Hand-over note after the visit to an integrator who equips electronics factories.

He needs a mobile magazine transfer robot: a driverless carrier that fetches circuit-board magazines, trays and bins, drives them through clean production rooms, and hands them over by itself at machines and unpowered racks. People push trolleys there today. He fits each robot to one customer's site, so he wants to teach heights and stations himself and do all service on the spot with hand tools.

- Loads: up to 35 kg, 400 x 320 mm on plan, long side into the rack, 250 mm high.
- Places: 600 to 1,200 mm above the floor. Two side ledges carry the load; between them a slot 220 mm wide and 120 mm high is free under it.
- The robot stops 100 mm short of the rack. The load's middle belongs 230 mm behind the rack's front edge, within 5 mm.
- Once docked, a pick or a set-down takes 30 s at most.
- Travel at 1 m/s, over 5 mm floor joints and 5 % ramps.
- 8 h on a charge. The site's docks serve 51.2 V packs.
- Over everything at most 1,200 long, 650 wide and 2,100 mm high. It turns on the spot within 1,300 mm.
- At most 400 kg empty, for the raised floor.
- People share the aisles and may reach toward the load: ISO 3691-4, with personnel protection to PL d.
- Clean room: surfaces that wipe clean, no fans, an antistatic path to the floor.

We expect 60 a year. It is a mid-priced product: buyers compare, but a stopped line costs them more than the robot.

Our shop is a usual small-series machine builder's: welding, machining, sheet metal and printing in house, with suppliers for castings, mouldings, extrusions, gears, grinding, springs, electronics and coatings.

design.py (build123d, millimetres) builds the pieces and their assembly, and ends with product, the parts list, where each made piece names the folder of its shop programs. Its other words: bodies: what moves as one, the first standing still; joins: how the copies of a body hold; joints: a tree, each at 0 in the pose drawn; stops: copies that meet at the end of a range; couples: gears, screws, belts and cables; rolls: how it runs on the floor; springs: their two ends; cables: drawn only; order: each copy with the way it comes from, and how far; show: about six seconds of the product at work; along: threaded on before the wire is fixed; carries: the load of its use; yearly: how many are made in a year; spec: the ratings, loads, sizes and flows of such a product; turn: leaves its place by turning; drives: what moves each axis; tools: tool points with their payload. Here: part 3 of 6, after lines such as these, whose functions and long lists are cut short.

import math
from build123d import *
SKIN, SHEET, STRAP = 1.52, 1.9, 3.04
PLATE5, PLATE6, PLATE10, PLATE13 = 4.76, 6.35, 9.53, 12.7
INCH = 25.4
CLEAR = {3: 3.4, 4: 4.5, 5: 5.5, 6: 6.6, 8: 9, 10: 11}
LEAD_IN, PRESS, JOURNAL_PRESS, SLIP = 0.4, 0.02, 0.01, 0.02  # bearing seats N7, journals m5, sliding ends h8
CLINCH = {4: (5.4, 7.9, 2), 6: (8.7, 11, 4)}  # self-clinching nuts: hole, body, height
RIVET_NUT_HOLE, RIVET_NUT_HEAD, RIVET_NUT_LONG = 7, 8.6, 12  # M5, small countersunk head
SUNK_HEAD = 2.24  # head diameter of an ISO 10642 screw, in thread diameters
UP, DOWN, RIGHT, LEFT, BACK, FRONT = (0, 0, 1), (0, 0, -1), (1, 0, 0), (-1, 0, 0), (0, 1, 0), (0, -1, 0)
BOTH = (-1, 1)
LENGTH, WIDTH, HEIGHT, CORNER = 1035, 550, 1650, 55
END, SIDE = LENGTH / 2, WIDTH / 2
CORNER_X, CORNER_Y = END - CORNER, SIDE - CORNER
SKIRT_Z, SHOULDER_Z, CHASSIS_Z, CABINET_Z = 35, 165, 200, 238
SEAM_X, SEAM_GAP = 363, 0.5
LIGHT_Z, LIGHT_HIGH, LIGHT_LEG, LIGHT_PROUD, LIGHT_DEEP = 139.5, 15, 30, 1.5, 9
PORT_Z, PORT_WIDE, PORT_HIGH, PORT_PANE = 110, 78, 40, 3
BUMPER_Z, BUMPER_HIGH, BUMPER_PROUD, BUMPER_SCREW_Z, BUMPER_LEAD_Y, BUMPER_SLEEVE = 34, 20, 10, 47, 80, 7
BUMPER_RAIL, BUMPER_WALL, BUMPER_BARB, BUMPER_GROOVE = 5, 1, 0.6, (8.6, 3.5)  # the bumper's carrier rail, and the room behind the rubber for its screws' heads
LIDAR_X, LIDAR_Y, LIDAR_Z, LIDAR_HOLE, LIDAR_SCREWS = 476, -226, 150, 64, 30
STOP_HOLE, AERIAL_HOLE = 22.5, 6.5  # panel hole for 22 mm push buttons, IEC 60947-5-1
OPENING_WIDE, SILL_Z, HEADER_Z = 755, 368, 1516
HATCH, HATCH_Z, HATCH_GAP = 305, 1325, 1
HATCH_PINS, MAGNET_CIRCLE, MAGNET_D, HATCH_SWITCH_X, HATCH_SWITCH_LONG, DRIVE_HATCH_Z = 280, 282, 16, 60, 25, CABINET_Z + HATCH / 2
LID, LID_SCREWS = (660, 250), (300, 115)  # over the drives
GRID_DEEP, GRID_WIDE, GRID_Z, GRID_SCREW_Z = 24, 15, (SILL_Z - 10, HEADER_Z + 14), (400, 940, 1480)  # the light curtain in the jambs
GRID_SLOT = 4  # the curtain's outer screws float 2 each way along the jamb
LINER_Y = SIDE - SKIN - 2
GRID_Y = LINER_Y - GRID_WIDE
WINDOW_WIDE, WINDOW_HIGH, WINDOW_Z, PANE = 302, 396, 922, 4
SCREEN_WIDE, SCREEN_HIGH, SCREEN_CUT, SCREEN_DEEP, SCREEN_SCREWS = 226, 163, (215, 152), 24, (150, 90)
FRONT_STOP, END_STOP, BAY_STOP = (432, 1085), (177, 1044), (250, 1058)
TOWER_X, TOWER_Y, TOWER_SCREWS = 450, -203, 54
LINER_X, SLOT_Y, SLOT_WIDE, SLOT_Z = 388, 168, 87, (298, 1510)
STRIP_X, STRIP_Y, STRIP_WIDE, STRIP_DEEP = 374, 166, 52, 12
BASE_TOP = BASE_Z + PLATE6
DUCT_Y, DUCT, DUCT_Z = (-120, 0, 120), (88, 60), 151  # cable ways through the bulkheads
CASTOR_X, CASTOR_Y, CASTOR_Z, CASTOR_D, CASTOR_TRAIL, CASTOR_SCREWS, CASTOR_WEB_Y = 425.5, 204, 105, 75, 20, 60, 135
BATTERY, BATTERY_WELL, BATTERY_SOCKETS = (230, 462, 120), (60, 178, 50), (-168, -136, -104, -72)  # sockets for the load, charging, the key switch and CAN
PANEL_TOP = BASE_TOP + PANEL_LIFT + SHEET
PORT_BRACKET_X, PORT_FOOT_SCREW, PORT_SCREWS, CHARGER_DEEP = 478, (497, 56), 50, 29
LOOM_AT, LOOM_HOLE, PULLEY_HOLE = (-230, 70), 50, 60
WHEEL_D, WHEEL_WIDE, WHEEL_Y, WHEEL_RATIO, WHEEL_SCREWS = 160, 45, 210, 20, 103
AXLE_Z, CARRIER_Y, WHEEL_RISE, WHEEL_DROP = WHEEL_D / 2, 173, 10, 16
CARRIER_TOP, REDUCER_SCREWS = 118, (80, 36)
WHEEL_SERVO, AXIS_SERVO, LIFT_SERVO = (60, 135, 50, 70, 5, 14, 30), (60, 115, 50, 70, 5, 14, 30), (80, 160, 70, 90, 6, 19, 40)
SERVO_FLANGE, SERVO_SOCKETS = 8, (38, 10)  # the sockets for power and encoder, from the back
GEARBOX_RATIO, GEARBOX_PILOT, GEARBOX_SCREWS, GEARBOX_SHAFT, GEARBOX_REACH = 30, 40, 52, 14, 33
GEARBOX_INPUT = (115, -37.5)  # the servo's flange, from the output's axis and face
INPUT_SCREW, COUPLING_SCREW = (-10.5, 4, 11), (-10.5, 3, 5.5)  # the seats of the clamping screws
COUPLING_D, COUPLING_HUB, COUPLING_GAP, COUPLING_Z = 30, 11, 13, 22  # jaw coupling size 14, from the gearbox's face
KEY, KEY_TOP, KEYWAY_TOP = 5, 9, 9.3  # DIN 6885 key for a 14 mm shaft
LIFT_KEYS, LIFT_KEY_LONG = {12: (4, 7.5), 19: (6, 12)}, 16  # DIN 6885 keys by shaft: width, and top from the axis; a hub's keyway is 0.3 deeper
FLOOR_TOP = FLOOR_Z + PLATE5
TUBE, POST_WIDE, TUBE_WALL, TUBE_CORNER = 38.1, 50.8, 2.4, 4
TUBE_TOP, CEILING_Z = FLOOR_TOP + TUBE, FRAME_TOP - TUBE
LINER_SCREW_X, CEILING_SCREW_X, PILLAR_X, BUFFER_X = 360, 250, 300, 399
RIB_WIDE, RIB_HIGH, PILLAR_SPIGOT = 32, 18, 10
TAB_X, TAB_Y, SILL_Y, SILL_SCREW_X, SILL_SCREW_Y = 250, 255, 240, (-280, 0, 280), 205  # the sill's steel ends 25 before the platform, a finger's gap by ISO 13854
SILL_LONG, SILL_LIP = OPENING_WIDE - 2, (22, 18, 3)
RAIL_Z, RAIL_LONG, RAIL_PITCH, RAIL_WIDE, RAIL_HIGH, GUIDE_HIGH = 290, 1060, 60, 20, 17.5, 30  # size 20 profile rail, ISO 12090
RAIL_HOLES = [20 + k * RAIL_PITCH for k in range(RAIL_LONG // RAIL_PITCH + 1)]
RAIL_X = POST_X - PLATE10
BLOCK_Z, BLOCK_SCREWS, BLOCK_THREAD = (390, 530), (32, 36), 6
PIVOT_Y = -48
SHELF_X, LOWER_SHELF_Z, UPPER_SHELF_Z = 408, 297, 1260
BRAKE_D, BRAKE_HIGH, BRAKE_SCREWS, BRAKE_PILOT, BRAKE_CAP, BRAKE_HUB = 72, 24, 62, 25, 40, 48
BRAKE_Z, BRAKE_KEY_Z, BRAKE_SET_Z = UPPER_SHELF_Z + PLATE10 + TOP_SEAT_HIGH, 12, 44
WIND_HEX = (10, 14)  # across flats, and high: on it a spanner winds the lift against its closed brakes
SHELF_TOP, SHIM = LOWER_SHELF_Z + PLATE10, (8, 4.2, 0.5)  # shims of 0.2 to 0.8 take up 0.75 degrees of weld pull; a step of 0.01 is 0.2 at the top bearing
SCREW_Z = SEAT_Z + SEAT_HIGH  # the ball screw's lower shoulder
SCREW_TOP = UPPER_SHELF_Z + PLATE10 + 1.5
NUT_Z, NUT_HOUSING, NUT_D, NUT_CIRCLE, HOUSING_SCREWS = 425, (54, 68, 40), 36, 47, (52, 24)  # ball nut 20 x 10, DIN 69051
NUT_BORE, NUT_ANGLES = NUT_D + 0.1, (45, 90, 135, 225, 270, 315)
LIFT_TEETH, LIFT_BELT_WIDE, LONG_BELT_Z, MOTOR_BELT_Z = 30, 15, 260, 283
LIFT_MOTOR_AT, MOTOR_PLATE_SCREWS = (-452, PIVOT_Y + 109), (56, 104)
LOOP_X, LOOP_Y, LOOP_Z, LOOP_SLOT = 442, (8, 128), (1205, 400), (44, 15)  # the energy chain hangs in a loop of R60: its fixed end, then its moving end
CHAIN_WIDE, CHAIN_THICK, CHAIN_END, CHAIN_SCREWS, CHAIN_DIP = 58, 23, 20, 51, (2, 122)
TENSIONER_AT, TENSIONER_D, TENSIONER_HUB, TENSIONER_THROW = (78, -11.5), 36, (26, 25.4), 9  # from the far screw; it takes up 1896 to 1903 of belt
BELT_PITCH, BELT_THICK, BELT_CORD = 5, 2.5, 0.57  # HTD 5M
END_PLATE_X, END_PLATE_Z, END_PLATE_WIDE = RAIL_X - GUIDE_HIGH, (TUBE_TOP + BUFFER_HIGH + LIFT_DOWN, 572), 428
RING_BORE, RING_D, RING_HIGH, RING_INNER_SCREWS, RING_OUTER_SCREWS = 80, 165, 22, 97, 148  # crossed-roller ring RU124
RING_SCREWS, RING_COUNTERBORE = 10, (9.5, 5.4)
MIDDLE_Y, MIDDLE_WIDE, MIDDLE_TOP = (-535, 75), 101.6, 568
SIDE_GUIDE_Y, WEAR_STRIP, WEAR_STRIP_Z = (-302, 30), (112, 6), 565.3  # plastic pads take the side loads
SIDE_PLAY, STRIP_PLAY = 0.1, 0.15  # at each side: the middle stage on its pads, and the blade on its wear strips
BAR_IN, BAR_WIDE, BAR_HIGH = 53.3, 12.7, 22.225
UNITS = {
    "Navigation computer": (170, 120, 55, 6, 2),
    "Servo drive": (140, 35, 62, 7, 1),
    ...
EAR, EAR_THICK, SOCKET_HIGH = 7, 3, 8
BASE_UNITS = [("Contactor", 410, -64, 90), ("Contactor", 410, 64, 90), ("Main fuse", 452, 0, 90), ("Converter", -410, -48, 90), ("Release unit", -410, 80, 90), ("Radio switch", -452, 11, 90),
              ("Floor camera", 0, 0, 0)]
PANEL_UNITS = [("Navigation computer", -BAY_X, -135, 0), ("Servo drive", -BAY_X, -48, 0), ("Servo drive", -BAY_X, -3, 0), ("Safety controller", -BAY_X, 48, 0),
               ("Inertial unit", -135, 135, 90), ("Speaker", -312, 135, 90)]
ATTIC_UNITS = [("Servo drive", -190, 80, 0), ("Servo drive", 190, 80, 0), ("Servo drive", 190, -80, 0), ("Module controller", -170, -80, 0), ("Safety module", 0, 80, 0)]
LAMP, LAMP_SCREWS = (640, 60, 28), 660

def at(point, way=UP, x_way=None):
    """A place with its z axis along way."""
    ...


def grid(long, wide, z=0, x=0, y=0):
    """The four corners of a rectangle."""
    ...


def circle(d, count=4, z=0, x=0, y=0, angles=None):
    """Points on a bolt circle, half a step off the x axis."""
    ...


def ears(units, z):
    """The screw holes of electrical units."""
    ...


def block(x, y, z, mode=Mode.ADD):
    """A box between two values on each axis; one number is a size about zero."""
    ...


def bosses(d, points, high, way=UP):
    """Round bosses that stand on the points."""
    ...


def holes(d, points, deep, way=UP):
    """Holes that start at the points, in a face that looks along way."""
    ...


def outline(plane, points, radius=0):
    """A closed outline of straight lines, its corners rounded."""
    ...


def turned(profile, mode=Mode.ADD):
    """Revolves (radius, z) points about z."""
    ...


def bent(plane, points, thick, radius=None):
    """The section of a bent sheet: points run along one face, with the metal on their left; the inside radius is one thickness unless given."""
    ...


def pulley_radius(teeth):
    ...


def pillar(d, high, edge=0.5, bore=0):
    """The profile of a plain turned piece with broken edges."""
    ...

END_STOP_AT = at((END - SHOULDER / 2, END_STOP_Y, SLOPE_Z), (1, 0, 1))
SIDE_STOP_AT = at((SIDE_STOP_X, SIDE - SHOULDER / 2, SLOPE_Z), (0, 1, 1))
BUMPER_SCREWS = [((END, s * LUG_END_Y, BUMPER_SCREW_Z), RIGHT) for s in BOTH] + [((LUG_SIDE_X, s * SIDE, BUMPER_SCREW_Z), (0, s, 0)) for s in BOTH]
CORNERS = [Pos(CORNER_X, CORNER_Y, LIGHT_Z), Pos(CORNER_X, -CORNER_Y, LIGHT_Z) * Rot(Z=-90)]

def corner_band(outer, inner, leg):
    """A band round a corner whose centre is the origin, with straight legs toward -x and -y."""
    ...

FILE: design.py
# ---------------------------------------------------------------- cabinet
PANEL_BUTTON_Y, SIDES_OF_A_SQUARE = (-70, 0, 70), (0, 90, 180, 270)
LID_HOLES = [(i * LID_SCREWS[0], s * LID_SCREWS[1]) for i in (-1, 0, 1) for s in BOTH]
HATCH_SWITCH = (HATCH_SWITCH_X, MAGNET_CIRCLE / 2)


def make_shell():
    """The opening's wall, both ends and all four corners in one sheet."""
    with BuildPart() as part:
        extrude(bent(Plane.XY.offset(CABINET_Z), [(20 - CORNER_X, SIDE), (-END, SIDE), (-END, -SIDE), (END, -SIDE), (END, SIDE), (CORNER_X - 20, SIDE)], SKIN, CORNER - SKIN),
                HEIGHT - SKIN - CABINET_Z, dir=UP)
        with BuildSketch(Plane.XZ.offset(SIDE)):
            with Locations((0, (SILL_Z + HEADER_Z) / 2)):
                RectangleRounded(OPENING_WIDE, HEADER_Z - SILL_Z, 5)
            with Locations(FRONT_STOP):
                Circle(STOP_HOLE / 2)
        extrude(amount=-SKIN, mode=Mode.SUBTRACT)
        with BuildSketch(Plane.YZ):
            with Locations((0, HATCH_Z)):
                RectangleRounded(HATCH + 2 * HATCH_GAP, HATCH + 2 * HATCH_GAP, 3)
            with Locations((0, WINDOW_Z)):
                RectangleRounded(WINDOW_WIDE, WINDOW_HIGH, 18)
        extrude(amount=END, both=True, mode=Mode.SUBTRACT)
        with BuildSketch(Plane.YZ):
            with Locations((0, CABINET_Z)):
                RectangleRounded(HATCH + 2 * HATCH_GAP, 2 * (HATCH + HATCH_GAP), 3)  # for the drive hatch
        extrude(amount=-END, mode=Mode.SUBTRACT)
        holes(STOP_HOLE, [(END, *END_STOP)], SKIN, RIGHT)
    return part.part

def make_rear_wall():
    with BuildPart() as part:
        with BuildSketch():
            Rectangle(2 * (CORNER_X - 20), HEIGHT - SKIN - CABINET_Z)
        extrude(amount=SKIN)
    return part.part


def make_roof():
    with BuildPart() as part:
        with BuildSketch():
            RectangleRounded(LENGTH, WIDTH, CORNER)
            RectangleRounded(LID[0] + 2 * HATCH_GAP, LID[1] + 2 * HATCH_GAP, 3, mode=Mode.SUBTRACT)
        extrude(amount=SKIN)
        for s in BOTH:
            holes(CLEAR[4], grid(TOWER_SCREWS, TOWER_SCREWS, SKIN, s * TOWER_X, s * TOWER_Y), SKIN)
            holes(14, [(s * TOWER_X, s * TOWER_Y, SKIN)], SKIN)
    return part.part


def make_lid_frame():
    """The lid's rebate, under the roof."""
    with BuildPart() as part:
        with BuildSketch():
            RectangleRounded(LID[0] + 32, LID[1] + 24, 6)
            RectangleRounded(LID[0] - 40, LID[1] - 40, 10, mode=Mode.SUBTRACT)
        extrude(amount=SKIN)
        holes(CLINCH[4][0], [(x, y, SKIN) for x, y in LID_HOLES], SKIN)
    return part.part


def make_roof_lid():
    """Lies flush in the roof."""
    with BuildPart() as part:
        with BuildSketch():
            RectangleRounded(*LID, 2)
        extrude(amount=SKIN)
        holes(CLEAR[4], [(x, y, SKIN) for x, y in LID_HOLES], SKIN)
    return part.part


def make_hatch_frame():
    """A rebate behind the shell, on which a hatch lies flush. Its corner holes take the screen hatch's two pins, or the service hatch's clinch nuts."""
    with BuildPart() as part:
        with BuildSketch():
            RectangleRounded(HATCH + 32, HATCH + 32, 6)
            RectangleRounded(HATCH - 45, HATCH - 45, 10, mode=Mode.SUBTRACT)
        extrude(amount=SKIN)
        holes(CLINCH[4][0], grid(HATCH_PINS, HATCH_PINS, SKIN), SKIN)
        holes(MAGNET_D + 0.3, circle(MAGNET_CIRCLE, z=SKIN, angles=SIDES_OF_A_SQUARE) + [(*HATCH_SWITCH, SKIN)], SKIN)
    return part.part


def make_drive_frame():
    """The drive hatch's rebate is open at the bottom, so that a hand passes between floor plate and shelf."""
    with BuildPart() as part:
        with BuildSketch():
            with Locations((0, 9)):
                RectangleRounded(HATCH + 32, HATCH + 14, 6)
            with Locations((0, -HATCH / 2)):
                RectangleRounded(HATCH - 45, 2 * HATCH - 45, 10, mode=Mode.SUBTRACT)
        extrude(amount=SKIN)
        holes(CLINCH[4][0], grid(HATCH_PINS, HATCH_PINS, SKIN), SKIN)
    return part.part


def make_screen_hatch():
    """Hangs on two pins, held by four light magnets, and is pulled off by the screen's bezel; a switch then stops every axis."""
    with BuildPart() as part:
        with BuildSketch():
            RectangleRounded(HATCH, HATCH, 2)
            RectangleRounded(*SCREEN_CUT, 1, mode=Mode.SUBTRACT)
        extrude(amount=SKIN)
    return part.part


def make_service_hatch():
    """Carries the key switch, the reset button and the brake release button."""
    with BuildPart() as part:
        with BuildSketch():
            RectangleRounded(HATCH, HATCH, 2)
        extrude(amount=SKIN)
        holes(STOP_HOLE, [(y, 0, SKIN) for y in PANEL_BUTTON_Y], SKIN)
        holes(CLEAR[4], grid(HATCH_PINS, HATCH_PINS, SKIN), SKIN)
    return part.part


def make_drive_hatch():
    """Runs down to the cabinet's lower edge, and is held by four screws only. The lift's servo, belts and far pulleys are reached through it."""
    with BuildPart() as part:
        with BuildSketch():
            RectangleRounded(HATCH, HATCH, 2)
        extrude(amount=SKIN)
        holes(CLEAR[4], grid(HATCH_PINS, HATCH_PINS, SKIN), SKIN)
    return part.part


def make_screen_strap():
    """Draws the screen's bezel against the hatch."""
    half, deep = SCREEN_CUT[1] / 2 + 3, SCREEN_DEEP - SKIN
    with BuildPart() as part:
        extrude(bent(Plane.YZ, [(half + 18, 0), (half, 0), (half, -deep), (-half, -deep), (-half, 0), (-half - 18, 0)], SKIN), 10, both=True)
        holes(CLEAR[4], [(0, s * SCREEN_SCREWS[1] / 2, -deep) for s in BOTH], SKIN)
    return part.part


def make_window():
    """Bonded behind the shell with acrylic foam tape."""
    with BuildPart() as part:
        with BuildSketch():
            RectangleRounded(WINDOW_WIDE + 14, WINDOW_HIGH + 42, 12)
        extrude(amount=PANE)
    return part.part


def make_roof_rib():
    """Stiffens the roof, and drops over the spigots of two pillars."""
    with BuildPart() as part:
        extrude(bent(Plane.YZ, [(RIB_WIDE / 2 + 14, 0), (RIB_WIDE / 2, 0), (RIB_WIDE / 2, SKIN - RIB_HIGH), (-RIB_WIDE / 2, SKIN - RIB_HIGH), (-RIB_WIDE / 2, 0), (-RIB_WIDE / 2 - 14, 0)], SKIN),
                PILLAR_X + 40, both=True)
        holes(PILLAR_SPIGOT + 3, [(s * PILLAR_X, 0, SKIN - RIB_HIGH) for s in BOTH], SKIN)
    return part.part


def make_hood_tab():
    """Welded inside the hood and screwed to the floor plate."""
    with BuildPart() as part:
        extrude(bent(Plane.YZ, [(-10, 0), (SIDE - SKIN - TAB_Y, 0), (SIDE - SKIN - TAB_Y, 28)], STRAP), 20, both=True)
        with BuildSketch():
            SlotCenterToCenter(4, CLEAR[4], rotation=90)
        extrude(amount=STRAP, mode=Mode.SUBTRACT)
    return part.part


def make_sill():
    """Coated matt, so that no beam of the light curtain glances off it."""
    with BuildPart() as part:
        ledge, back = [(SKIN - SIDE, SILL_Z - SKIN), (-SILL_Y - SKIN, SILL_Z - SKIN)], -SILL_Y - SKIN
        extrude(bent(Plane.YZ, [*ledge, (back, FLOOR_TOP + 8)], SKIN), SILL_LONG / 2, both=True)
        extrude(bent(Plane.YZ, [(back, FLOOR_TOP + 8), (back, FLOOR_TOP), (12 - SILL_SCREW_Y, FLOOR_TOP)], SKIN), SILL_SCREW_X[2] + 15, both=True)
        holes(CLEAR[4], [(x, -SILL_SCREW_Y, FLOOR_TOP + SKIN) for x in SILL_SCREW_X], SKIN)
    return part.part


def liner_blank(side):
    """An end wall of the bay, its face at x = 0, with a slot for each of the carriage's arms; its flange at the opening carries the light curtain."""
    flange, ((a, high), (b, low)) = LINER_SCREW_X - 10 - LINER_X, [(16, LINER_Y), (GRID_DEEP, GRID_Y)][::side]
    with BuildPart() as part:
        extrude(bent(Plane.XZ, [(flange, TUBE_TOP), (SKIN, TUBE_TOP), (SKIN, CEILING_Z), (flange, CEILING_Z)], SKIN), SILL_Y - 2, both=True)
        extrude(bent(Plane.XY.offset(TUBE_TOP + 8), [(a, high), (0, high), (0, -low), (b, -low)], SKIN), CEILING_Z - TUBE_TOP - 16, dir=UP)
        with BuildSketch(Plane.YZ):
            with Locations(*((s * SLOT_Y, sum(SLOT_Z) / 2) for s in BOTH)):
                RectangleRounded(SLOT_WIDE, SLOT_Z[1] - SLOT_Z[0], 4)
        extrude(amount=SKIN, mode=Mode.SUBTRACT)
        for z in (TUBE_TOP + SKIN, CEILING_Z):
            holes(CLEAR[5], [(LINER_SCREW_X - LINER_X, s * SLOT_Y, z) for s in BOTH], SKIN)
        bottom, middle, top = ((GRID_DEEP / 2, -side * GRID_Y, z) for z in GRID_SCREW_Z)
        holes(CLEAR[4], [middle], SKIN, (0, -side, 0))  # sets the curtain's height
        with BuildSketch(*(Plane(p, UP, (0, -side, 0)) for p in (bottom, top))):
            SlotCenterToCenter(GRID_SLOT, CLEAR[4])
        extrude(amount=-SKIN, mode=Mode.SUBTRACT)
    return part.part


def make_near_liner():
    with BuildPart() as part:
        add(liner_blank(1))
    return part.part


def make_far_liner():
    with BuildPart() as part:
        add(liner_blank(-1))
        holes(STOP_HOLE, [(0, -BAY_STOP[0], BAY_STOP[1])], SKIN, LEFT)
    return part.part


def make_slot_strip():
    """A channel that stands before a liner's slot and hides the rail; the arm passes beside it."""
    half, flange, back = (CEILING_Z - TUBE_TOP) / 2 - SKIN, LINER_SCREW_X - 10 - STRIP_X, SHEET
    with BuildPart() as part:
        extrude(bent(Plane.XZ, [(flange, -half), (back, -half), (back, half), (flange, half)], SHEET), STRIP_WIDE / 2 - 6, both=True)
        edge = [(STRIP_DEEP, STRIP_WIDE / 2), (0, STRIP_WIDE / 2), (0, -STRIP_WIDE / 2), (STRIP_DEEP, -STRIP_WIDE / 2)]
        extrude(bent(Plane.XY, edge, SHEET), half - 8, both=True)
        for z in (SHEET - half, half):
            holes(CLEAR[5], [(LINER_SCREW_X - STRIP_X, SLOT_Y - STRIP_Y, z)], SHEET)
    return part.part


def make_ceiling():
    """Shuts the bay."""
    with BuildPart() as part:
        with BuildSketch():
            RectangleRounded(2 * (LINER_SCREW_X - 12), 2 * TAB_Y - 24, 4)
        extrude(amount=SHEET)
        holes(CLEAR[5], grid(2 * CEILING_SCREW_X, 2 * SLOT_Y, SHEET), SHEET)
        holes(CLINCH[4][0], ears(ATTIC_UNITS, SHEET) + [(s * LAMP_SCREWS / 2, 0, SHEET) for s in BOTH], SHEET)
        holes(12, [(0, 0, SHEET)], SHEET)
    return part.part


# ---------------------------------------------------------------- bought parts
def ring(outer, inner, high, start=0):
    with BuildPart() as part:
        turned([(inner / 2, start), (outer / 2, start), (outer / 2, start + high), (inner / 2, start + high)])
    return part.part


def round_part(profile):
    with BuildPart() as part:
        turned(profile)
    return part.part


def hexagon(across, start, high, mode=Mode.ADD):
    with BuildSketch(Plane.XY.offset(start)) as sketch:
        RegularPolygon(across / 2, 6, major_radius=False)
    extrude(sketch.sketch, high, mode=mode)


def make_screw(name):
    """A socket screw by its standard name, such as ISO4762 M5x16."""
    kind, size = name.split(" M")
    d, long = map(int, size.split("x"))
    r, tip = d / 2, [(0, -long), (d / 2 - 0.4, -long), (d / 2, 0.4 - long)]
    with BuildPart() as part:
        if kind == "ISO4762":
            head, key, top = {3: 5.5, 4: 7, 5: 8.5, 6: 10, 8: 13, 10: 16}[d] / 2, {3: 2.5, 4: 3, 5: 4, 6: 5, 8: 6, 10: 8}[d], d
            turned([*tip, (r, 0), (head, 0), (head, 0.9 * d), (head - 0.1 * d, d), (0, d)])
        elif kind == "ISO7380":
            head, key, top = {3: 5.7, 4: 7.6, 5: 9.5, 6: 10.5, 8: 14}[d] / 2, {3: 2, 4: 2.5, 5: 3, 6: 4, 8: 5}[d], 0.55 * d
            with BuildSketch(Plane.XZ):
                with BuildLine():
                    Polyline((0.42 * d, top), (0, top), *tip, (r, 0), (head, 0), (head, 0.08 * d))
                    RadiusArc((head, 0.08 * d), (0.42 * d, top), -d)
                make_face()
            revolve(axis=Axis.Z)
        elif kind == "ISO10642":
            head, key, top = SUNK_HEAD * r, {4: 2.5, 5: 3, 6: 4}[d], 0
            turned([*tip, (r, r - head), (head, 0), (0, 0)])
        else:
            key, top = r, 0
            turned([*tip, (r, 0), (0, 0)])
        hexagon(key, top - 0.45 * d, 0.45 * d, Mode.SUBTRACT)
    return part.part


def make_bolt(d, long, across, high):
    """A hexagon bolt, ISO 4017."""
    with BuildPart() as part:
        turned([(0, -long), (d / 2 - 0.6, -long), (d / 2, 0.6 - long), (d / 2, 0), (0, 0)])
        hexagon(across, 0, high)
    return part.part


def make_clinch_nut(size):
    hole, body, high = CLINCH[size]
    return round_part([(size / 2, -0.9), (hole / 2, -0.9), (hole / 2, 0), (body / 2, 0), (body / 2, high), (size / 2, high)])


def make_rivet_nut():
    """As set: its head lies flush in the tube, and its barrel is upset behind the wall."""
    r, head = RIVET_NUT_HOLE / 2, RIVET_NUT_HEAD / 2
    return round_part([(2.8, 0), (head, 0), (r, r - head), (r, -TUBE_WALL), (r + 1, -TUBE_WALL), (r + 1, -TUBE_WALL - 1.2), (r, -TUBE_WALL - 1.2), (r, -RIVET_NUT_LONG),
                       (2.5, -RIVET_NUT_LONG), (2.5, -5), (2.8, -5)])


def make_nut(d, across, high):
    with BuildPart() as part:
        hexagon(across, 0, high)
        holes(d, [(0, 0, high)], high)
    return part.part


def make_dowel(d, long):
    """ISO 2338."""
    edge = d / 10
    return round_part([(0, 0), (d / 2 - edge, 0), (d / 2, edge), (d / 2, long - edge), (d / 2 - edge, long), (0, long)])


def make_stud(d, long):
    """Threaded rod; its top is z = 0."""
    return round_part([(r, z - long) for r, z in pillar(d, long, 0.4)])


def key(shaft, z, long, mode=Mode.ADD):
    """A round-ended key, or its seat, on the +x side of a shaft along z."""
    wide, top = LIFT_KEYS[shaft]
    with BuildSketch(Plane((top, 0, z), UP, RIGHT)) as sketch:
        SlotOverall(long, wide)
    extrude(sketch.sketch, -wide, mode=mode)


def keyway(shaft, span):
    wide, top = LIFT_KEYS[shaft]
    block((0, top + 0.3), wide, span, Mode.SUBTRACT)


def make_key():
    with BuildPart() as part:
        key(12, 0, LIFT_KEY_LONG)
    return part.part


WASHER = (12, 6.4, 1.6)  # ISO 7089 M6
BEARINGS = {"6801": (12, 14.9, 21, 5), "6000": (10, 15.1, 26, 8), "6002": (15, 20.4, 32, 9), "7202": (15, 21.4, 35, 11)}  # bore, inner ring, outside, width


def make_inner_ring(name):
    bore, land, outside, wide = BEARINGS[name]
    return round_part([(bore / 2 + 0.3, 0), (land / 2, 0), (land / 2, wide), (bore / 2 + 0.3, wide), (bore / 2, wide - 0.3), (bore / 2, 0.3)])


def make_outer_ring(name):
    bore, land, outside, wide = BEARINGS[name]
    return round_part(pillar(outside, wide, 0.3, land + 0.1))


def rotor_profile(servo, play=0):
    """Shaft, magnet core and brake hub of a servo; with play, the room that they turn in."""
    flange, long, pilot, bolts, screw, shaft, reach = servo
    r, core = shaft / 2 + play, 0.28 * flange + play
    return [(0, 18 - long - play), (r, 18 - long - play), (r, 48 - long - play), (core, 48 - long - play), (core, play - 18), (r, play - 18), (r, reach - 0.5), (r - 0.5, reach), (0, reach)]


def make_servo(servo):
    """Flange, stator, brake and encoder cap, with sockets for power and encoder."""
    flange, long, pilot, bolts, screw, shaft, reach = servo
    with BuildPart() as part:
        with BuildSketch():
            RectangleRounded(flange, flange, 4)
        extrude(amount=-SERVO_FLANGE)
        for start, end, less in ((SERVO_FLANGE, long - 52, 0), (long - 52, long - 50, 2), (long - 50, long - 20, 0)):
            with BuildSketch(Plane.XY.offset(-start)):
                Rectangle(flange - less, flange - less)
                Rectangle(bolts - 2 * screw - 1, bolts - 2 * screw - 1, rotation=45, mode=Mode.INTERSECT)
            extrude(amount=start - end)
        bosses(flange - 6, [(0, 0, -long)], 20)
        bosses(pilot - 0.03, [(0, 0, 0)], 3)
        for z in SERVO_SOCKETS:
            block(18, (0, flange / 2 + 12), (z - long - 8, z - long + 8))
        holes(CLEAR[screw], circle(bolts), SERVO_FLANGE)
        turned(rotor_profile(servo, 0.05), Mode.SUBTRACT)
    return part.part


def make_rotor(servo):
    """The lift's comes with a key, the others with a flat."""
    with BuildPart() as part:
        turned(rotor_profile(servo))
        if servo[5] in LIFT_KEYS:
            key(servo[5], servo[6] - 15, 25)
        else:
            block((servo[5] / 2 - 1, servo[5]), servo[5], (5, servo[6]), Mode.SUBTRACT)
    return part.part


def slit(size, heads, span):
    """Slits a collar toward -x, with a screw across the slit at each of the heads."""
    block((-20, -5), 1, span, Mode.SUBTRACT)
    holes(size, heads, 20, BACK)
    holes(CLEAR[size], heads, heads[0][1], BACK)
    holes(2 * size - 0.3, heads, 20, FRONT)


def make_reducer_input(long, bevel=0):
    """A gearbox's input sleeve with its clamping ring."""
    nose = [(12, long - bevel), (12 - bevel, long)] if bevel else [(12, long)]
    with BuildPart() as part:
        turned([(7.5, 5), (15, 5), (15, 17), (12, 17), *nose, (0, long), (0, 31), (7, 31), (7, 5.5)])
        slit(4, [INPUT_SCREW], (5, 17))
    return part.part


HUB_OUT, RIM_D = WHEEL_Y - CARRIER_Y, 136


def make_hub_reducer():
    """The fixed half of a planetary wheel hub."""
    with BuildPart() as part:
        turned([(12.05, INCH - 4), (24.98, INCH - 4), (24.98, INCH), (50, INCH), (50, HUB_OUT - 1), (35, HUB_OUT - 1), (35, HUB_OUT + 30), (12.05, HUB_OUT + 30)])
        holes(6, grid(*REDUCER_SCREWS, INCH), HUB_OUT - 1 - INCH, DOWN)
    return part.part


def make_hub_output():
    with BuildPart() as part:
        turned([(35.05, HUB_OUT), (58, HUB_OUT), (58, HUB_OUT + 10), (45, HUB_OUT + 10), (45, HUB_OUT + 35), (43, HUB_OUT + 37), (0, HUB_OUT + 37), (0, HUB_OUT + 30.1), (35.05, HUB_OUT + 30.1)])
        holes(6, circle(WHEEL_SCREWS, 6, HUB_OUT + 10), 10)
    return part.part


def make_rim():
    with BuildPart() as part:
        turned([(45.05, 10), (61, 10), (61, 0), (RIM_D / 2, 0), (RIM_D / 2, WHEEL_WIDE), (61, WHEEL_WIDE), (61, 20), (45.05, 20)])
        holes(CLEAR[6], circle(WHEEL_SCREWS, 6, 20), 10)
    return part.part


def make_tyre():
    with BuildPart() as part:
        add(ring(WHEEL_D, RIM_D, WHEEL_WIDE))
        fillet([e for e in part.edges().filter_by(GeomType.CIRCLE) if e.radius > RIM_D / 2 + 1], 4)
    return part.part


def make_gearbox():
    """A bevel gearbox with its planetary stage in the input barrel: output along z, servo on the flange toward +y."""
    reach, z = GEARBOX_INPUT
    with BuildPart() as part:
        with BuildSketch():
            RectangleRounded(62, 62, 6)
        extrude(amount=-68)
        bosses(GEARBOX_PILOT - 0.03, [(0, 0, 0)], 3)
        bosses(56, [(0, 31, z)], reach - 31, BACK)
        with BuildSketch(Plane((0, reach, z), RIGHT, FRONT)):
            RectangleRounded(AXIS_SERVO[0], AXIS_SERVO[0], 4)
        extrude(amount=12)
        holes(GEARBOX_SHAFT + 0.1, [(0, 0, 3)], 63.1)
        holes(26, [(0, 0, z + 13)], 28)
        for d, deep in ((AXIS_SERVO[2], 4), (34, 18), (24.1, reach)):
            holes(d, [(0, reach, z)], deep, BACK)
        holes(8, [(-31, reach - INPUT_SCREW[2], z + INPUT_SCREW[0])], 25, LEFT)
        holes(8, [(INPUT_SCREW[0], reach - INPUT_SCREW[2], 0)], 30)
        holes(5, circle(GEARBOX_SCREWS), 10)
        holes(5, [(x, reach, y + z) for x, y, _ in circle(AXIS_SERVO[3])], 12, BACK)
    return part.part


def make_gearbox_output():
    """With its key, and the bevel wheel as a plain cone."""
    r, z = GEARBOX_SHAFT / 2, GEARBOX_INPUT[1]
    with BuildPart() as part:
        turned([(0, -60), (r, -60), (r, z - 14.5), (12.5, z - 14.5), (12.5, z - 12.5), (r, z - r), (r, GEARBOX_REACH - 0.5), (r - 0.5, GEARBOX_REACH), (0, GEARBOX_REACH)])
        block((0, KEY_TOP), KEY, (10, GEARBOX_REACH - 2))
    return part.part


def jaws(angles, start, high, mode=Mode.ADD):
    """The claws of a jaw coupling."""
    with BuildSketch(Plane.XY.offset(start)) as sketch:
        Circle(COUPLING_D / 2)
        Circle(8, mode=Mode.SUBTRACT)
        add([outline(Plane.XY, [(0, 0), *(p[:2] for p in circle(2 * COUPLING_D, angles=(a - 25, a + 25)))]) for a in angles], mode=Mode.INTERSECT)
    extrude(sketch.sketch, high, mode=mode)


def make_coupling(bore):
    """A clamping hub of a backlash-free jaw coupling, with its keyway."""
    with BuildPart() as part:
        turned([(bore / 2, 0), (COUPLING_D / 2, 0), (COUPLING_D / 2, COUPLING_HUB), (bore / 2, COUPLING_HUB)])
        jaws((45, 225), COUPLING_HUB, COUPLING_GAP - 1.5)
        if bore == GEARBOX_SHAFT:
            block((0, KEYWAY_TOP), KEY, (0, COUPLING_HUB), Mode.SUBTRACT)
        else:
            keyway(bore, (0, COUPLING_HUB))
        slit(3, [COUPLING_SCREW], (0, COUPLING_HUB))
    return part.part


def make_coupling_spider():
    with BuildPart() as part:
        add(ring(COUPLING_D - 0.4, 10, COUPLING_GAP - 3, 1.5))
        jaws((45, 135, 225, 315), 0, COUPLING_GAP, Mode.SUBTRACT)
    return part.part


def make_castor_plate():
    with BuildPart() as part:
        with BuildSketch():
            RectangleRounded(CASTOR_SCREWS + 18, CASTOR_SCREWS + 18, 7)
        extrude(amount=-4)
        turned([(0, -4), (30, -4), (30, -12), (8, -12), (8, -19.1), (13, -19.1), (13, -22), (0, -22)])
        holes(CLEAR[6], grid(CASTOR_SCREWS, CASTOR_SCREWS), 4)
    return part.part


def make_castor_fork():
    axle = CASTOR_D / 2 - CASTOR_Z
    with BuildPart() as part:
        turned([(8.05, -12), (30, -12), (30, -19), (8.05, -19)])
        for s in BOTH:
            extrude(outline(Plane.XZ.offset(s * 17.5), [(22, -18), (-22, -18), (-CASTOR_TRAIL - 12, axle - 10), (8 - CASTOR_TRAIL, axle - 10)], 4), 2, both=True)
        bosses(10, [(-CASTOR_TRAIL, -22, axle)], 44, BACK)
    return part.part


def make_castor_wheel():
    """Its hard tread is crowned, so that it swings round easily."""
    r, half = CASTOR_D / 2, 15.4
    with BuildPart() as part:
        with BuildSketch(Plane.XZ):
            with BuildLine():
                Polyline((r - 4, half), (5.05, half), (5.05, -half), (r - 4, -half))
                ThreePointArc((r - 4, -half), (r, 0), (r - 4, half))
            make_face()
        revolve(axis=Axis.Z)
    return part.part


def rail_section(play):
    side = RAIL_WIDE / 2 + play
    half = [(side, -play), (side, 6), (side - 2.5, 8.5), (side - 2.5, 11), (side, 13.5), (side, RAIL_HIGH + play)]
    return outline(Plane.YZ, half + [(-y, z) for y, z in half[::-1]])


def make_rail():
    with BuildPart() as part:
        extrude(rail_section(0), RAIL_LONG, dir=RIGHT)
        holes(6, [(x, 0, RAIL_HIGH) for x in RAIL_HOLES], RAIL_HIGH)
        holes(9.5, [(x, 0, RAIL_HIGH) for x in RAIL_HOLES], 8.5)
    return part.part


def make_guide_block():
    """With an end cap and wiper at each end."""
    with BuildPart() as part:
        block(50.5, 44, (4.6, GUIDE_HIGH))
        block(77.5, 42, (5, GUIDE_HIGH - 1))
        extrude(rail_section(0.04), 40, both=True, mode=Mode.SUBTRACT)
        holes(5, grid(*BLOCK_SCREWS[::-1], GUIDE_HIGH), BLOCK_THREAD)
    return part.part


def make_ball_screw():
    """Its ends come machined: 15 mm journals, an M15 x 1 thread, and 12 mm ends with key seats for the pulleys and the brake, and a hexagon on top."""
    low, step, top, end = LONG_BELT_Z - 10 - SCREW_Z, LOWER_SHELF_Z - SCREW_Z, SCREW_TOP - SCREW_Z, BRAKE_Z + BRAKE_HUB - SCREW_Z
    slip, press = 6 - SLIP / 2, 7.5 + JOURNAL_PRESS / 2
    with BuildPart() as part:
        turned([(0, low), (5.5, low), (slip, low + 0.5), (slip, step), (7.5, step), (7.5, 0), (10, 0), (10, top), (press, top), (press, top + 11.5), (7, top + 12),
                (slip, top + 12), (slip, end), (0, end)])
        hexagon(WIND_HEX[0], end, WIND_HEX[1])
        for z in (LONG_BELT_Z, MOTOR_BELT_Z, BRAKE_Z + BRAKE_KEY_Z):
            key(12, z - SCREW_Z, LIFT_KEY_LONG, Mode.SUBTRACT)
    return part.part


def brake_rotor(play=0):
    """Hub and friction disc of a screw's brake, from the bottom up; with play, the room that they turn in."""
    return [(10 + play, 3 - play), (26 + play, 3 - play), (26 + play, 7 + play), (10 + play, 7 + play)]


def make_screw_brake():
    """Springs close it when its current fails."""
    pilot = BRAKE_PILOT / 2 - 0.015
    with BuildPart() as part:
        turned([(10.05, -2), *brake_rotor(0.05), (10.05, BRAKE_CAP), (24, BRAKE_CAP), (25, BRAKE_CAP - 1), (25, BRAKE_HIGH), (BRAKE_D / 2, BRAKE_HIGH), (BRAKE_D / 2, 0), (pilot, 0), (pilot, -2)])
        holes(CLEAR[4], circle(BRAKE_SCREWS, z=BRAKE_HIGH), BRAKE_HIGH)
    return part.part


def make_brake_hub():
    """Keyed to the screw, with a set screw across from the key."""
    with BuildPart() as part:
        turned([(6, 0), (10, 0), *brake_rotor(), (10, BRAKE_HUB), (6, BRAKE_HUB)])
        keyway(12, (0, BRAKE_HUB))
        holes(4, [(-10, 0, BRAKE_SET_Z)], 10, LEFT)
    return part.part


def make_ball_nut():
    with BuildPart() as part:
        with BuildSketch():
            Circle(29)
            Rectangle(44, 60, mode=Mode.INTERSECT)
        extrude(amount=-10)
        bosses(NUT_D, [(0, 0, 0)], 45)
        holes(20.1, [(0, 0, 45)], 55)
        holes(CLEAR[6], circle(NUT_CIRCLE, angles=NUT_ANGLES), 10)
    return part.part


def make_pulley(count, belt_wide, bore):
    """An HTD 5M pulley with two flanges and a set screw along +x."""
    r, half = pulley_radius(count), belt_wide / 2 + 1
    with BuildPart() as part:
        turned([(bore / 2, -half - 1.5), (r + 2.5, -half - 1.5), (r + 2.5, -half), (r, -half), (r, half), (r + 2.5, half), (r + 2.5, half + 1.5), (bore / 2, half + 1.5)])
        with BuildSketch():
            with PolarLocations(r - 0.5, count, start_angle=180 / count):
                Circle(1.55)
        extrude(amount=half, both=True, mode=Mode.SUBTRACT)
        holes(5, [(r, 0, 0)], r, RIGHT)
        if bore in LIFT_KEYS:
            keyway(bore, (-half - 1.5, half + 1.5))
    return part.part


def belt_face(wheels):
    """The area inside a loop that runs anticlockwise round wheels (x, y, radius); it passes one of negative radius on the other side."""
    runs = []
    for (x0, y0, r0), (x1, y1, r1) in zip(wheels, wheels[1:] + wheels[:1]):
        span = Vector(x1 - x0, y1 - y0)
        out = span.normalized().rotate(Axis.Z, -math.degrees(math.acos((r0 - r1) / span.length)))
        runs.append((Vector(x0, y0) + out * r0, Vector(x1, y1) + out * r1))
    with BuildSketch() as sketch:
        with BuildLine():
            for (start, end), (following, _) in zip(runs, runs[1:] + runs[:1]):
                Line(start, end)
                TangentArc(end, following, tangent=end - start)
        make_face()
    return sketch.sketch


def make_belt(centres, count, wide, tensioner=None):
    """An HTD 5M belt round two equal pulleys, from the origin along x; its teeth aren't drawn."""
    wheels = [(0, 0, pulley_radius(count)), *([(*tensioner, -TENSIONER_D / 2 - BELT_THICK)] if tensioner else []), (centres, 0, pulley_radius(count))]
    with BuildPart() as part:
        extrude(belt_face([(x, y, r + BELT_THICK) for x, y, r in wheels]), wide / 2, both=True)
        extrude(belt_face(wheels), wide / 2, both=True, mode=Mode.SUBTRACT)
    return part.part


TENSIONER_ROLLER = (LONG_BELT_Z - FLOOR_TOP - 9, 18)  # above the floor plate, and wide


def make_tensioner_hub():
    """An eccentric: it is turned about its screw until the belt is tight."""
    (d, high), (low, wide) = TENSIONER_HUB, TENSIONER_ROLLER
    with BuildPart() as part:
        turned([(0, 0), (d / 2 + 2, 0), (d / 2 + 2, low - 0.05), (d / 2, low - 0.05), (d / 2, low + wide + 0.05), (d / 2 + 2, low + wide + 0.05), (d / 2 + 2, high), (0, high)])
        holes(CLEAR[4], [(TENSIONER_THROW, 0, high)], high)
        with Locations((-TENSIONER_THROW, 0, high)):
            Cylinder(2.5, 10, mode=Mode.SUBTRACT)
    return part.part


RING_RACE = [(60, 0), (60, 7), (64, 11), (60, 15), (60, RING_HIGH)]


def ring_holes(d):
    holes(CLEAR[5], circle(d, RING_SCREWS), RING_HIGH, DOWN)
    holes(RING_COUNTERBORE[0], circle(d, RING_SCREWS), RING_COUNTERBORE[1], DOWN)


def make_slewing_inner():
    with BuildPart() as part:
        turned([(RING_BORE / 2, 0), *RING_RACE, (RING_BORE / 2, RING_HIGH)])
        ring_holes(RING_INNER_SCREWS)
    return part.part


def make_slewing_outer():
    with BuildPart() as part:
        turned([(RING_D / 2, 1), (RING_D / 2 - 1, 0), *((r + 0.05, z) for r, z in RING_RACE), (RING_D / 2 - 1, RING_HIGH), (RING_D / 2, RING_HIGH - 1)])
        ring_holes(RING_OUTER_SCREWS)
    return part.part


def make_studded(d, high, stud, stud_long, neck=0):
    """A buffer, stop or cam follower that stands on z = 0 with its stud below."""
    start = [(4.5, 0), (4.5, neck), (d / 2, neck)] if neck else [(d / 2, 0)]
    with BuildPart() as part:
        turned([(0, -stud_long), (stud / 2, -stud_long), (stud / 2, 0), *start, (d / 2, high - 0.5), (d / 2 - 0.5, high), (0, high)])
        if neck:
            hexagon(3, high - 3, 3, Mode.SUBTRACT)
    return part.part


def unit_socket(name, k):
    """The mouth of a unit's socket, counted row by row."""
    long, wide, high, count, rows = UNITS[name]
    return Vector((k % count + 0.5 - count / 2) * long / count, (k // count + 0.5 - rows / 2) * wide / rows, high + SOCKET_HIGH)


def make_unit(name):
    """An electrical unit with two ears, cooling grooves and keyed sockets on top."""
    long, wide, high, count, rows = UNITS[name]
    with BuildPart() as part:
        with BuildSketch():
            RectangleRounded(long, wide, 2)
        extrude(amount=high)
        block(long + 4 * EAR - 2, 18, (0, EAR_THICK))
        holes(CLEAR[4], [(s * (long / 2 + EAR), 0, EAR_THICK) for s in BOTH], EAR_THICK)
        with Locations(*((0, s * wide / 2, z) for s in BOTH for z in range(10, high - 8, 10))):
            Box(long - 16, 4, 4, mode=Mode.SUBTRACT)
        with Locations(*(unit_socket(name, k) for k in range(count * rows))):
            Box(16, 14, SOCKET_HIGH, align=(Align.CENTER, Align.CENTER, Align.MAX))
    return part.part


def battery_socket(k):
    return Vector(BATTERY[0] / 2 - BATTERY_WELL[0] + 15, BATTERY_SOCKETS[k], BATTERY[2] - BATTERY_WELL[2] + SOCKET_HIGH)


def make_battery():
    """Its sockets stand in a well at the corner that a hand reaches, and each end has a recessed handle."""
    with BuildPart() as part:
        with BuildSketch():
            RectangleRounded(*BATTERY[:2], 6)
        extrude(amount=BATTERY[2])
        block((BATTERY[0] / 2 - BATTERY_WELL[0], BATTERY[0] / 2), (-BATTERY[1] / 2, BATTERY_WELL[1] - BATTERY[1] / 2), (BATTERY[2] - BATTERY_WELL[2], BATTERY[2]), Mode.SUBTRACT)
        for s in BOTH:
            end = s * BATTERY[1] / 2
            block(96, (end, end - s * 30), (55, 85), Mode.SUBTRACT)
            block(96, (end - s * 8, end - s * 30), (85, 105), Mode.SUBTRACT)
        with Locations(*(battery_socket(k) for k in range(len(BATTERY_SOCKETS)))):
            Box(20, 26, SOCKET_HIGH, align=(Align.CENTER, Align.CENTER, Align.MAX))
    return part.part


def make_port_unit(wide, high, deep):
    """The depth camera or the charging block, with two threads in its back."""
    with BuildPart() as part:
        with BuildSketch():
            RectangleRounded(wide, high, 4)
        extrude(amount=deep)
        holes(4, [(s * PORT_SCREWS / 2, 0, 0) for s in BOTH], 8, DOWN)
    return part.part


def make_contact():
    """Its root is moulded into the block."""
    with BuildPart() as part:
        block(26, 28, (0, 4))
        block(8, 20, (-4, 0))
        block(14, 24, (-8, -4))
    return part.part


CONTACTS = [Pos(s * 19, 0, CHARGER_DEEP) for s in BOTH]


def make_charging_block():
    with BuildPart() as part:
        add(make_port_unit(PORT_WIDE - 2, PORT_HIGH - 2, CHARGER_DEEP))
        add([place * make_contact() for place in CONTACTS], mode=Mode.SUBTRACT)
    return part.part


def make_lidar():
    with BuildPart() as part:
        turned([(0, 0), (23, 0), (23, 40), (21.5, 44), (16, 46), (16, 73), (14, 75), (0, 75)])
        holes(3, [(0, s * LIDAR_SCREWS / 2, 0) for s in BOTH], 7, DOWN)
    return part.part

BUMPER_SECTION = Plane((SEAM_X, SIDE, BUMPER_Z + BUMPER_HIGH / 2), BACK, RIGHT)  # x runs out from the wall, and y up


def round_the_end(section):
    """Sweeps a section along the foot of an end cover."""
    z = BUMPER_SECTION.origin.Z
    with BuildLine() as path:
        FilletPolyline((SEAM_X, SIDE, z), (END, SIDE, z), (END, -SIDE, z), (SEAM_X, -SIDE, z), radius=CORNER)
    sweep(section, path.line)


def make_bumper_rail():
    """The safety edge's carrier, which is screwed on first."""
    out, inner = BUMPER_HIGH / 2, BUMPER_HIGH / 2 - BUMPER_WALL
    half = [(0, out), (BUMPER_RAIL, out), (BUMPER_RAIL, inner), (BUMPER_RAIL - 1, inner - BUMPER_BARB), (BUMPER_RAIL - 1, inner), (BUMPER_WALL, inner)]
    with BuildPart() as part:
        round_the_end(outline(BUMPER_SECTION, half + [(x, -y) for x, y in half[::-1]]))
        for point, way in BUMPER_SCREWS:
            holes(CLEAR[4], [point], BUMPER_WALL, -Vector(way))
        holes(BUMPER_SLEEVE, [(END, BUMPER_LEAD_Y, BUMPER_SCREW_Z)], BUMPER_WALL, LEFT)
    return part.part


def make_bumper():
    """A rubber safety edge, wrapped round one end. Its contact chamber runs unbroken in front of the rail."""
    out, foot, neck = BUMPER_HIGH / 2, BUMPER_HIGH / 2 - BUMPER_WALL, BUMPER_HIGH / 2 - BUMPER_WALL - BUMPER_BARB
    half = [(BUMPER_WALL, foot - 1), (BUMPER_WALL + 1, foot), (BUMPER_RAIL - 1, foot), (BUMPER_RAIL - 1, neck), (BUMPER_RAIL, neck), (BUMPER_RAIL, out), (BUMPER_PROUD, out)]
    with BuildPart() as part:
        with BuildSketch(BUMPER_SECTION) as section:
            add(outline(Plane.XY, half + [(x, -y) for x, y in half[::-1]]))
            fillet(section.vertices().group_by(Axis.X)[-1], BUMPER_PROUD - BUMPER_RAIL - 0.5)
            with Locations((0, BUMPER_SCREW_Z - BUMPER_SECTION.origin.Z)):
                Rectangle(2 * BUMPER_GROOVE[1], BUMPER_GROOVE[0], mode=Mode.SUBTRACT)
        round_the_end(section.sketch)
        bosses(BUMPER_SLEEVE - 0.4, [(END + BUMPER_GROOVE[1], BUMPER_LEAD_Y, BUMPER_SCREW_Z)], BUMPER_GROOVE[1] + 4, LEFT)  # the lead's sleeve
    return part.part


def make_light_strip():
    with BuildPart() as part:
        extrude(corner_band(CORNER - LIGHT_DEEP, CORNER - LIGHT_DEEP - 2, LIGHT_LEG), 5, both=True)
    return part.part


def make_button_body():
    """Collar, M22 barrel and contacts of a panel button; the panel's face is z = 0."""
    return round_part([(0, -30), (11, -30), (11, 0), (14, 0), (14, 3), (11, 4), (11, 8), (0, 8)])


def make_stop_head():
    with BuildPart() as part:
        with BuildSketch(Plane.XZ):
            with BuildLine():
                Polyline((0, 18), (0, 8), (17, 8), (19, 10), (19, 14.5))
                ThreePointArc((19, 14.5), (10, 17.1), (0, 18))
            make_face()
        revolve(axis=Axis.Z)
    return part.part


def make_aerial():
    """A whip on a swivel foot, folded along -x."""
    with BuildPart() as part:
        turned([(0, -10), (3, -10), (3, 0), (7.5, 0), (7.5, 16), (5.5, 18), (0, 18)])
        with Locations(at((0, 0, 11), LEFT)):
            Cone(6.5, 3.2, 122, align=(Align.CENTER, Align.CENTER, Align.MIN))
    return part.part


TOWER_RINGS = [(86, 20), (104, 24), (139, 26.5), (180, 26.5), (214, 24), (234, 20.5)]  # height above the roof and radius, at each seam


def make_tower_tier(k):
    """One ring of the signal tower's barrel."""
    (low, r0), (high, r1) = TOWER_RINGS[k:k + 2]
    with BuildPart() as part:
        with BuildSketch(Plane.XZ):
            with BuildLine():
                Polyline((r1, high), (0, high), (0, low), (r0, low))
                RadiusArc((r0, low), (r1, high), -420)
            make_face()
        revolve(axis=Axis.Z)
    return part.part


def make_tower_foot():
    """Foot plate, folding knuckle and stem."""
    with BuildPart() as part:
        with BuildSketch():
            RectangleRounded(TOWER_SCREWS + 18, TOWER_SCREWS + 18, 6)
        extrude(amount=6)
        block((-8, 14), (-12, 20), (6, 30))
        bosses(48, [(0, -23, 46)], 46, BACK)
        bosses(19, [(0, 0, 60)], TOWER_RINGS[0][0] - 60)
        bosses(13, [(0, 0, 0)], 5, DOWN)  # the lead's sleeve
        holes(4, grid(TOWER_SCREWS, TOWER_SCREWS), 5, DOWN)
    return part.part


DISPLAY = (163, 93)


def make_screen():
    with BuildPart() as part:
        with BuildSketch():
            RectangleRounded(SCREEN_WIDE, SCREEN_HIGH, 7)
        extrude(amount=6)
        block(*DISPLAY, (4.5, 6), Mode.SUBTRACT)
        with BuildSketch():
            RectangleRounded(SCREEN_CUT[0] - 1, SCREEN_CUT[1] - 1, 2)
        extrude(amount=-SCREEN_DEEP)
        holes(4, grid(*SCREEN_SCREWS, -SCREEN_DEEP), 8, DOWN)
    return part.part


def make_display():
    with BuildPart() as part:
        block(*DISPLAY, (4.5, 5.7))
    return part.part


def make_lamp():
    with BuildPart() as part:
        block(*LAMP[:2], (-LAMP[2], 0))
        fillet(part.edges().filter_by(Axis.X).group_by(Axis.Z)[0], 6)
        block(LAMP_SCREWS + 16, 24, (-EAR_THICK, 0))
        bosses(11, [(0, 0, 0)], SOCKET_HIGH)
        holes(CLEAR[4], [(s * LAMP_SCREWS / 2, 0, 0) for s in BOTH], EAR_THICK)
    return part.part


def make_grommet(wall):
    """Lines a loom's hole in a plate that lies on z = 0."""
    r = LOOM_HOLE / 2
    return round_part([(r - 3, -2), (r + 3, -2), (r + 3, 0), (r, 0), (r, wall), (r + 3, wall), (r + 3, wall + 2), (r - 3, wall + 2)])


def make_floor_plug():
    """Keeps fingers from a lift pulley's underside."""
    r = PULLEY_HOLE / 2
    return round_part([(0, -2), (r + 3, -2), (r + 3, 0), (r, 0), (r, PLATE5), (r + 2, PLATE5), (r, PLATE5 + 2), (r - 3, PLATE5 + 2), (r - 3, 1), (0, 1)])


def make_duct_trim():
    """Edge trim round a cable way in a bulkhead."""
    with BuildPart() as part:
        for grow, start, thick in ((4, -1.5, 1.5), (0, 0, PLATE5), (4, PLATE5, 1.5)):
            with BuildSketch(Plane.XY.offset(start)):
                RectangleRounded(DUCT[0] + 2 * grow, DUCT[1] + 2 * grow, 8 + grow)
                RectangleRounded(DUCT[0] - 3, DUCT[1] - 3, 6.5, mode=Mode.SUBTRACT)
            extrude(amount=thick)
    return part.part


def make_cable_grip(ways):
    """A split rubber insert, pushed into a slot, that grips each cable."""
    with BuildPart() as part:
        for grow, high in ((6, 6), (0.3, -3)):
            with BuildSketch():
                RectangleRounded(LOOP_SLOT[0] + grow, LOOP_SLOT[1] + grow, 3 + grow / 2)
            extrude(amount=high)
        for x, d in ways:
            holes(d, [(x, 0, 6)], 9)
    return part.part


def make_hatch_pin():
    """A capacitor-discharge pin without a flange."""
    return round_part([(0, 0), (2.5, 0), (2.5, 6), (1.5, 8), (0, 8)])


def make_magnet(long=6):
    """A pot magnet, or the longer hatch switch."""
    r = MAGNET_D / 2
    return round_part([(0, 0), (r, 0), (r, SKIN), (r + 2, SKIN), (r + 2, long), (0, long)])


def make_chain_end():
    """The energy chain's end link, with the cables' strain relief and two threads in its back."""
    with BuildPart() as part:
        with BuildSketch():
            RectangleRounded(CHAIN_WIDE, CHAIN_THICK, 1)
            RectangleRounded(*LOOP_SLOT, 2, mode=Mode.SUBTRACT)
        extrude(amount=CHAIN_END)
        holes(4, [(s * CHAIN_SCREWS / 2, -CHAIN_THICK / 2, CHAIN_END / 2) for s in BOTH], 10, FRONT)
    return part.part


GRID_THREADS = [(GRID_DEEP / 2, GRID_WIDE / 2, z) for z in GRID_SCREW_Z]


def make_light_grid():
    """Sender or receiver of the light curtain, a dark line down each jamb; it looks toward -x, and its socket is on top."""
    with BuildPart() as part:
        block((0, GRID_DEEP), GRID_WIDE, GRID_Z)
        block((0, 0.5), GRID_WIDE - 6, (SILL_Z, HEADER_Z), Mode.SUBTRACT)
        holes(4, GRID_THREADS, GRID_WIDE, BACK)
        holes(10, [(GRID_DEEP / 2, 0, GRID_Z[1])], SOCKET_HIGH)
    return part.part


def make_sill_lip():
    """Carries the ledge on toward the platform, and folds away under a finger. Its leg is bonded to the sill's inner face."""
    wide, high, thick = SILL_LIP
    with BuildPart() as part:
        extrude(outline(Plane.YZ, [(0, 0), (0, -high), (thick, -high), (thick, -thick), (wide, -thick / 2), (wide, 0)]), SILL_LONG / 2, both=True)
    return part.part


def make_seat_shim():
    """One lies round each of a fixed seat's screws, and is chosen by its thickness."""
    outside, inside, thick = SHIM
    with BuildPart() as part:
        with BuildSketch():
            Circle(outside / 2)
            Circle(inside / 2, mode=Mode.SUBTRACT)
        extrude(amount=thick)
    return part.part


def make_wear_strip():
    """Chosen by its thickness to leave 0.15 beside the middle stage, and bonded with epoxy."""
    thick, half = BAR_IN - MIDDLE_WIDE / 2 - STRIP_PLAY, WEAR_STRIP[0] / 2
    with BuildPart() as part:
        extrude(outline(Plane.XZ, [(-half, 0), (half, 0), (half, thick - 0.5), (half - 2, thick), (2 - half, thick), (-half, thick - 0.5)]), WEAR_STRIP[1] / 2, both=True)
    return part.part


def make_lock_nut():
    """Its nose bears on the inner ring only."""
    with BuildPart() as part:
        turned([(7.5, 0), (10.5, 0), (10.5, 1), (12.5, 1), (12.5, 8), (7.5, 8)])
        with PolarLocations(12.5, 4):
            Box(4, 4, 20, mode=Mode.SUBTRACT)
    return part.part


def make_key_barrel():
    with BuildPart() as part:
        bosses(20, [(0, 0, 8)], 4)
        block(2, 9, (9, 12), Mode.SUBTRACT)
    return part.part


def make_reset_cap():
    return round_part([(0, 8), (10, 8), (10, 10), (9, 11), (0, 11)])


# ---------------------------------------------------------------- where everything stands
def facing(point, way):
    """A place on an upright face: z along way, y up."""
    return at(point, way, Vector(UP).cross(Vector(way)))


def twice(*places):
    """The places, and the same turned half round the robot's middle."""
    return [turn * place for turn in (Location(), Rot(Z=180)) for place in places]


def within(frames, places):
    return [frame * place for frame in frames for place in places]


def on(points, way=UP):
    return [at(p, way) for p in points]


def unit_places(name):
    return [Pos(x, y, z) * Rot(Z=turn) for units, z in ((BASE_UNITS, BASE_TOP), (PANEL_UNITS, PANEL_TOP), (ATTIC_UNITS, CEILING_Z)) for n, x, y, turn in units if n == name]


WHEEL_UNITS = twice(facing((0, CARRIER_Y, AXLE_Z), BACK))  # left, right
CASTORS = [Pos(p) for p in grid(2 * CASTOR_X, 2 * CASTOR_Y, CASTOR_Z)]
LIDARS = twice(Pos(LIDAR_X, LIDAR_Y, LIDAR_Z))
LIGHTS = twice(*CORNERS)
PORTS = twice(facing((PORT_BRACKET_X + STRAP, 0, PORT_Z), RIGHT))
STOPS = twice(END_STOP_AT, SIDE_STOP_AT) + [at((FRONT_STOP[0], -SIDE, FRONT_STOP[1]), FRONT), at((END, *END_STOP), RIGHT), at((-LINER_X, *BAY_STOP), RIGHT)]
PANEL_BUTTONS = [at((-END, y, HATCH_Z), LEFT) for y in PANEL_BUTTON_Y]
RAILS = twice(*(at((RAIL_X, s * SLOT_Y, RAIL_Z), LEFT, UP) for s in BOTH))
SCREW_AXES = [Pos(RAIL_X, PIVOT_Y), Pos(-RAIL_X, PIVOT_Y) * Rot(Z=180)]  # near, far
END_PLATES = twice(facing((END_PLATE_X, 0, 0), LEFT))
LIFT_MOTOR = at((*LIFT_MOTOR_AT, SHELF_TOP + PLATE6), DOWN, LEFT)
LIFT_PULLEYS = [SCREW_AXES[0] * Pos(Z=LONG_BELT_Z), SCREW_AXES[1] * Pos(Z=LONG_BELT_Z), SCREW_AXES[1] * Pos(Z=MOTOR_BELT_Z)]
MOTOR_PULLEY = at((*LIFT_MOTOR_AT, MOTOR_BELT_Z), DOWN, LEFT)
MOTOR_BELT = Vector(LIFT_MOTOR_AT) - Vector(-RAIL_X, PIVOT_Y)
SCREW_BRAKES = within(SCREW_AXES, [Pos(Z=BRAKE_Z)])
CHAIN_ENDS = [Pos(LOOP_X, y, z) for y, z in zip(LOOP_Y, LOOP_Z)]  # fixed, moving
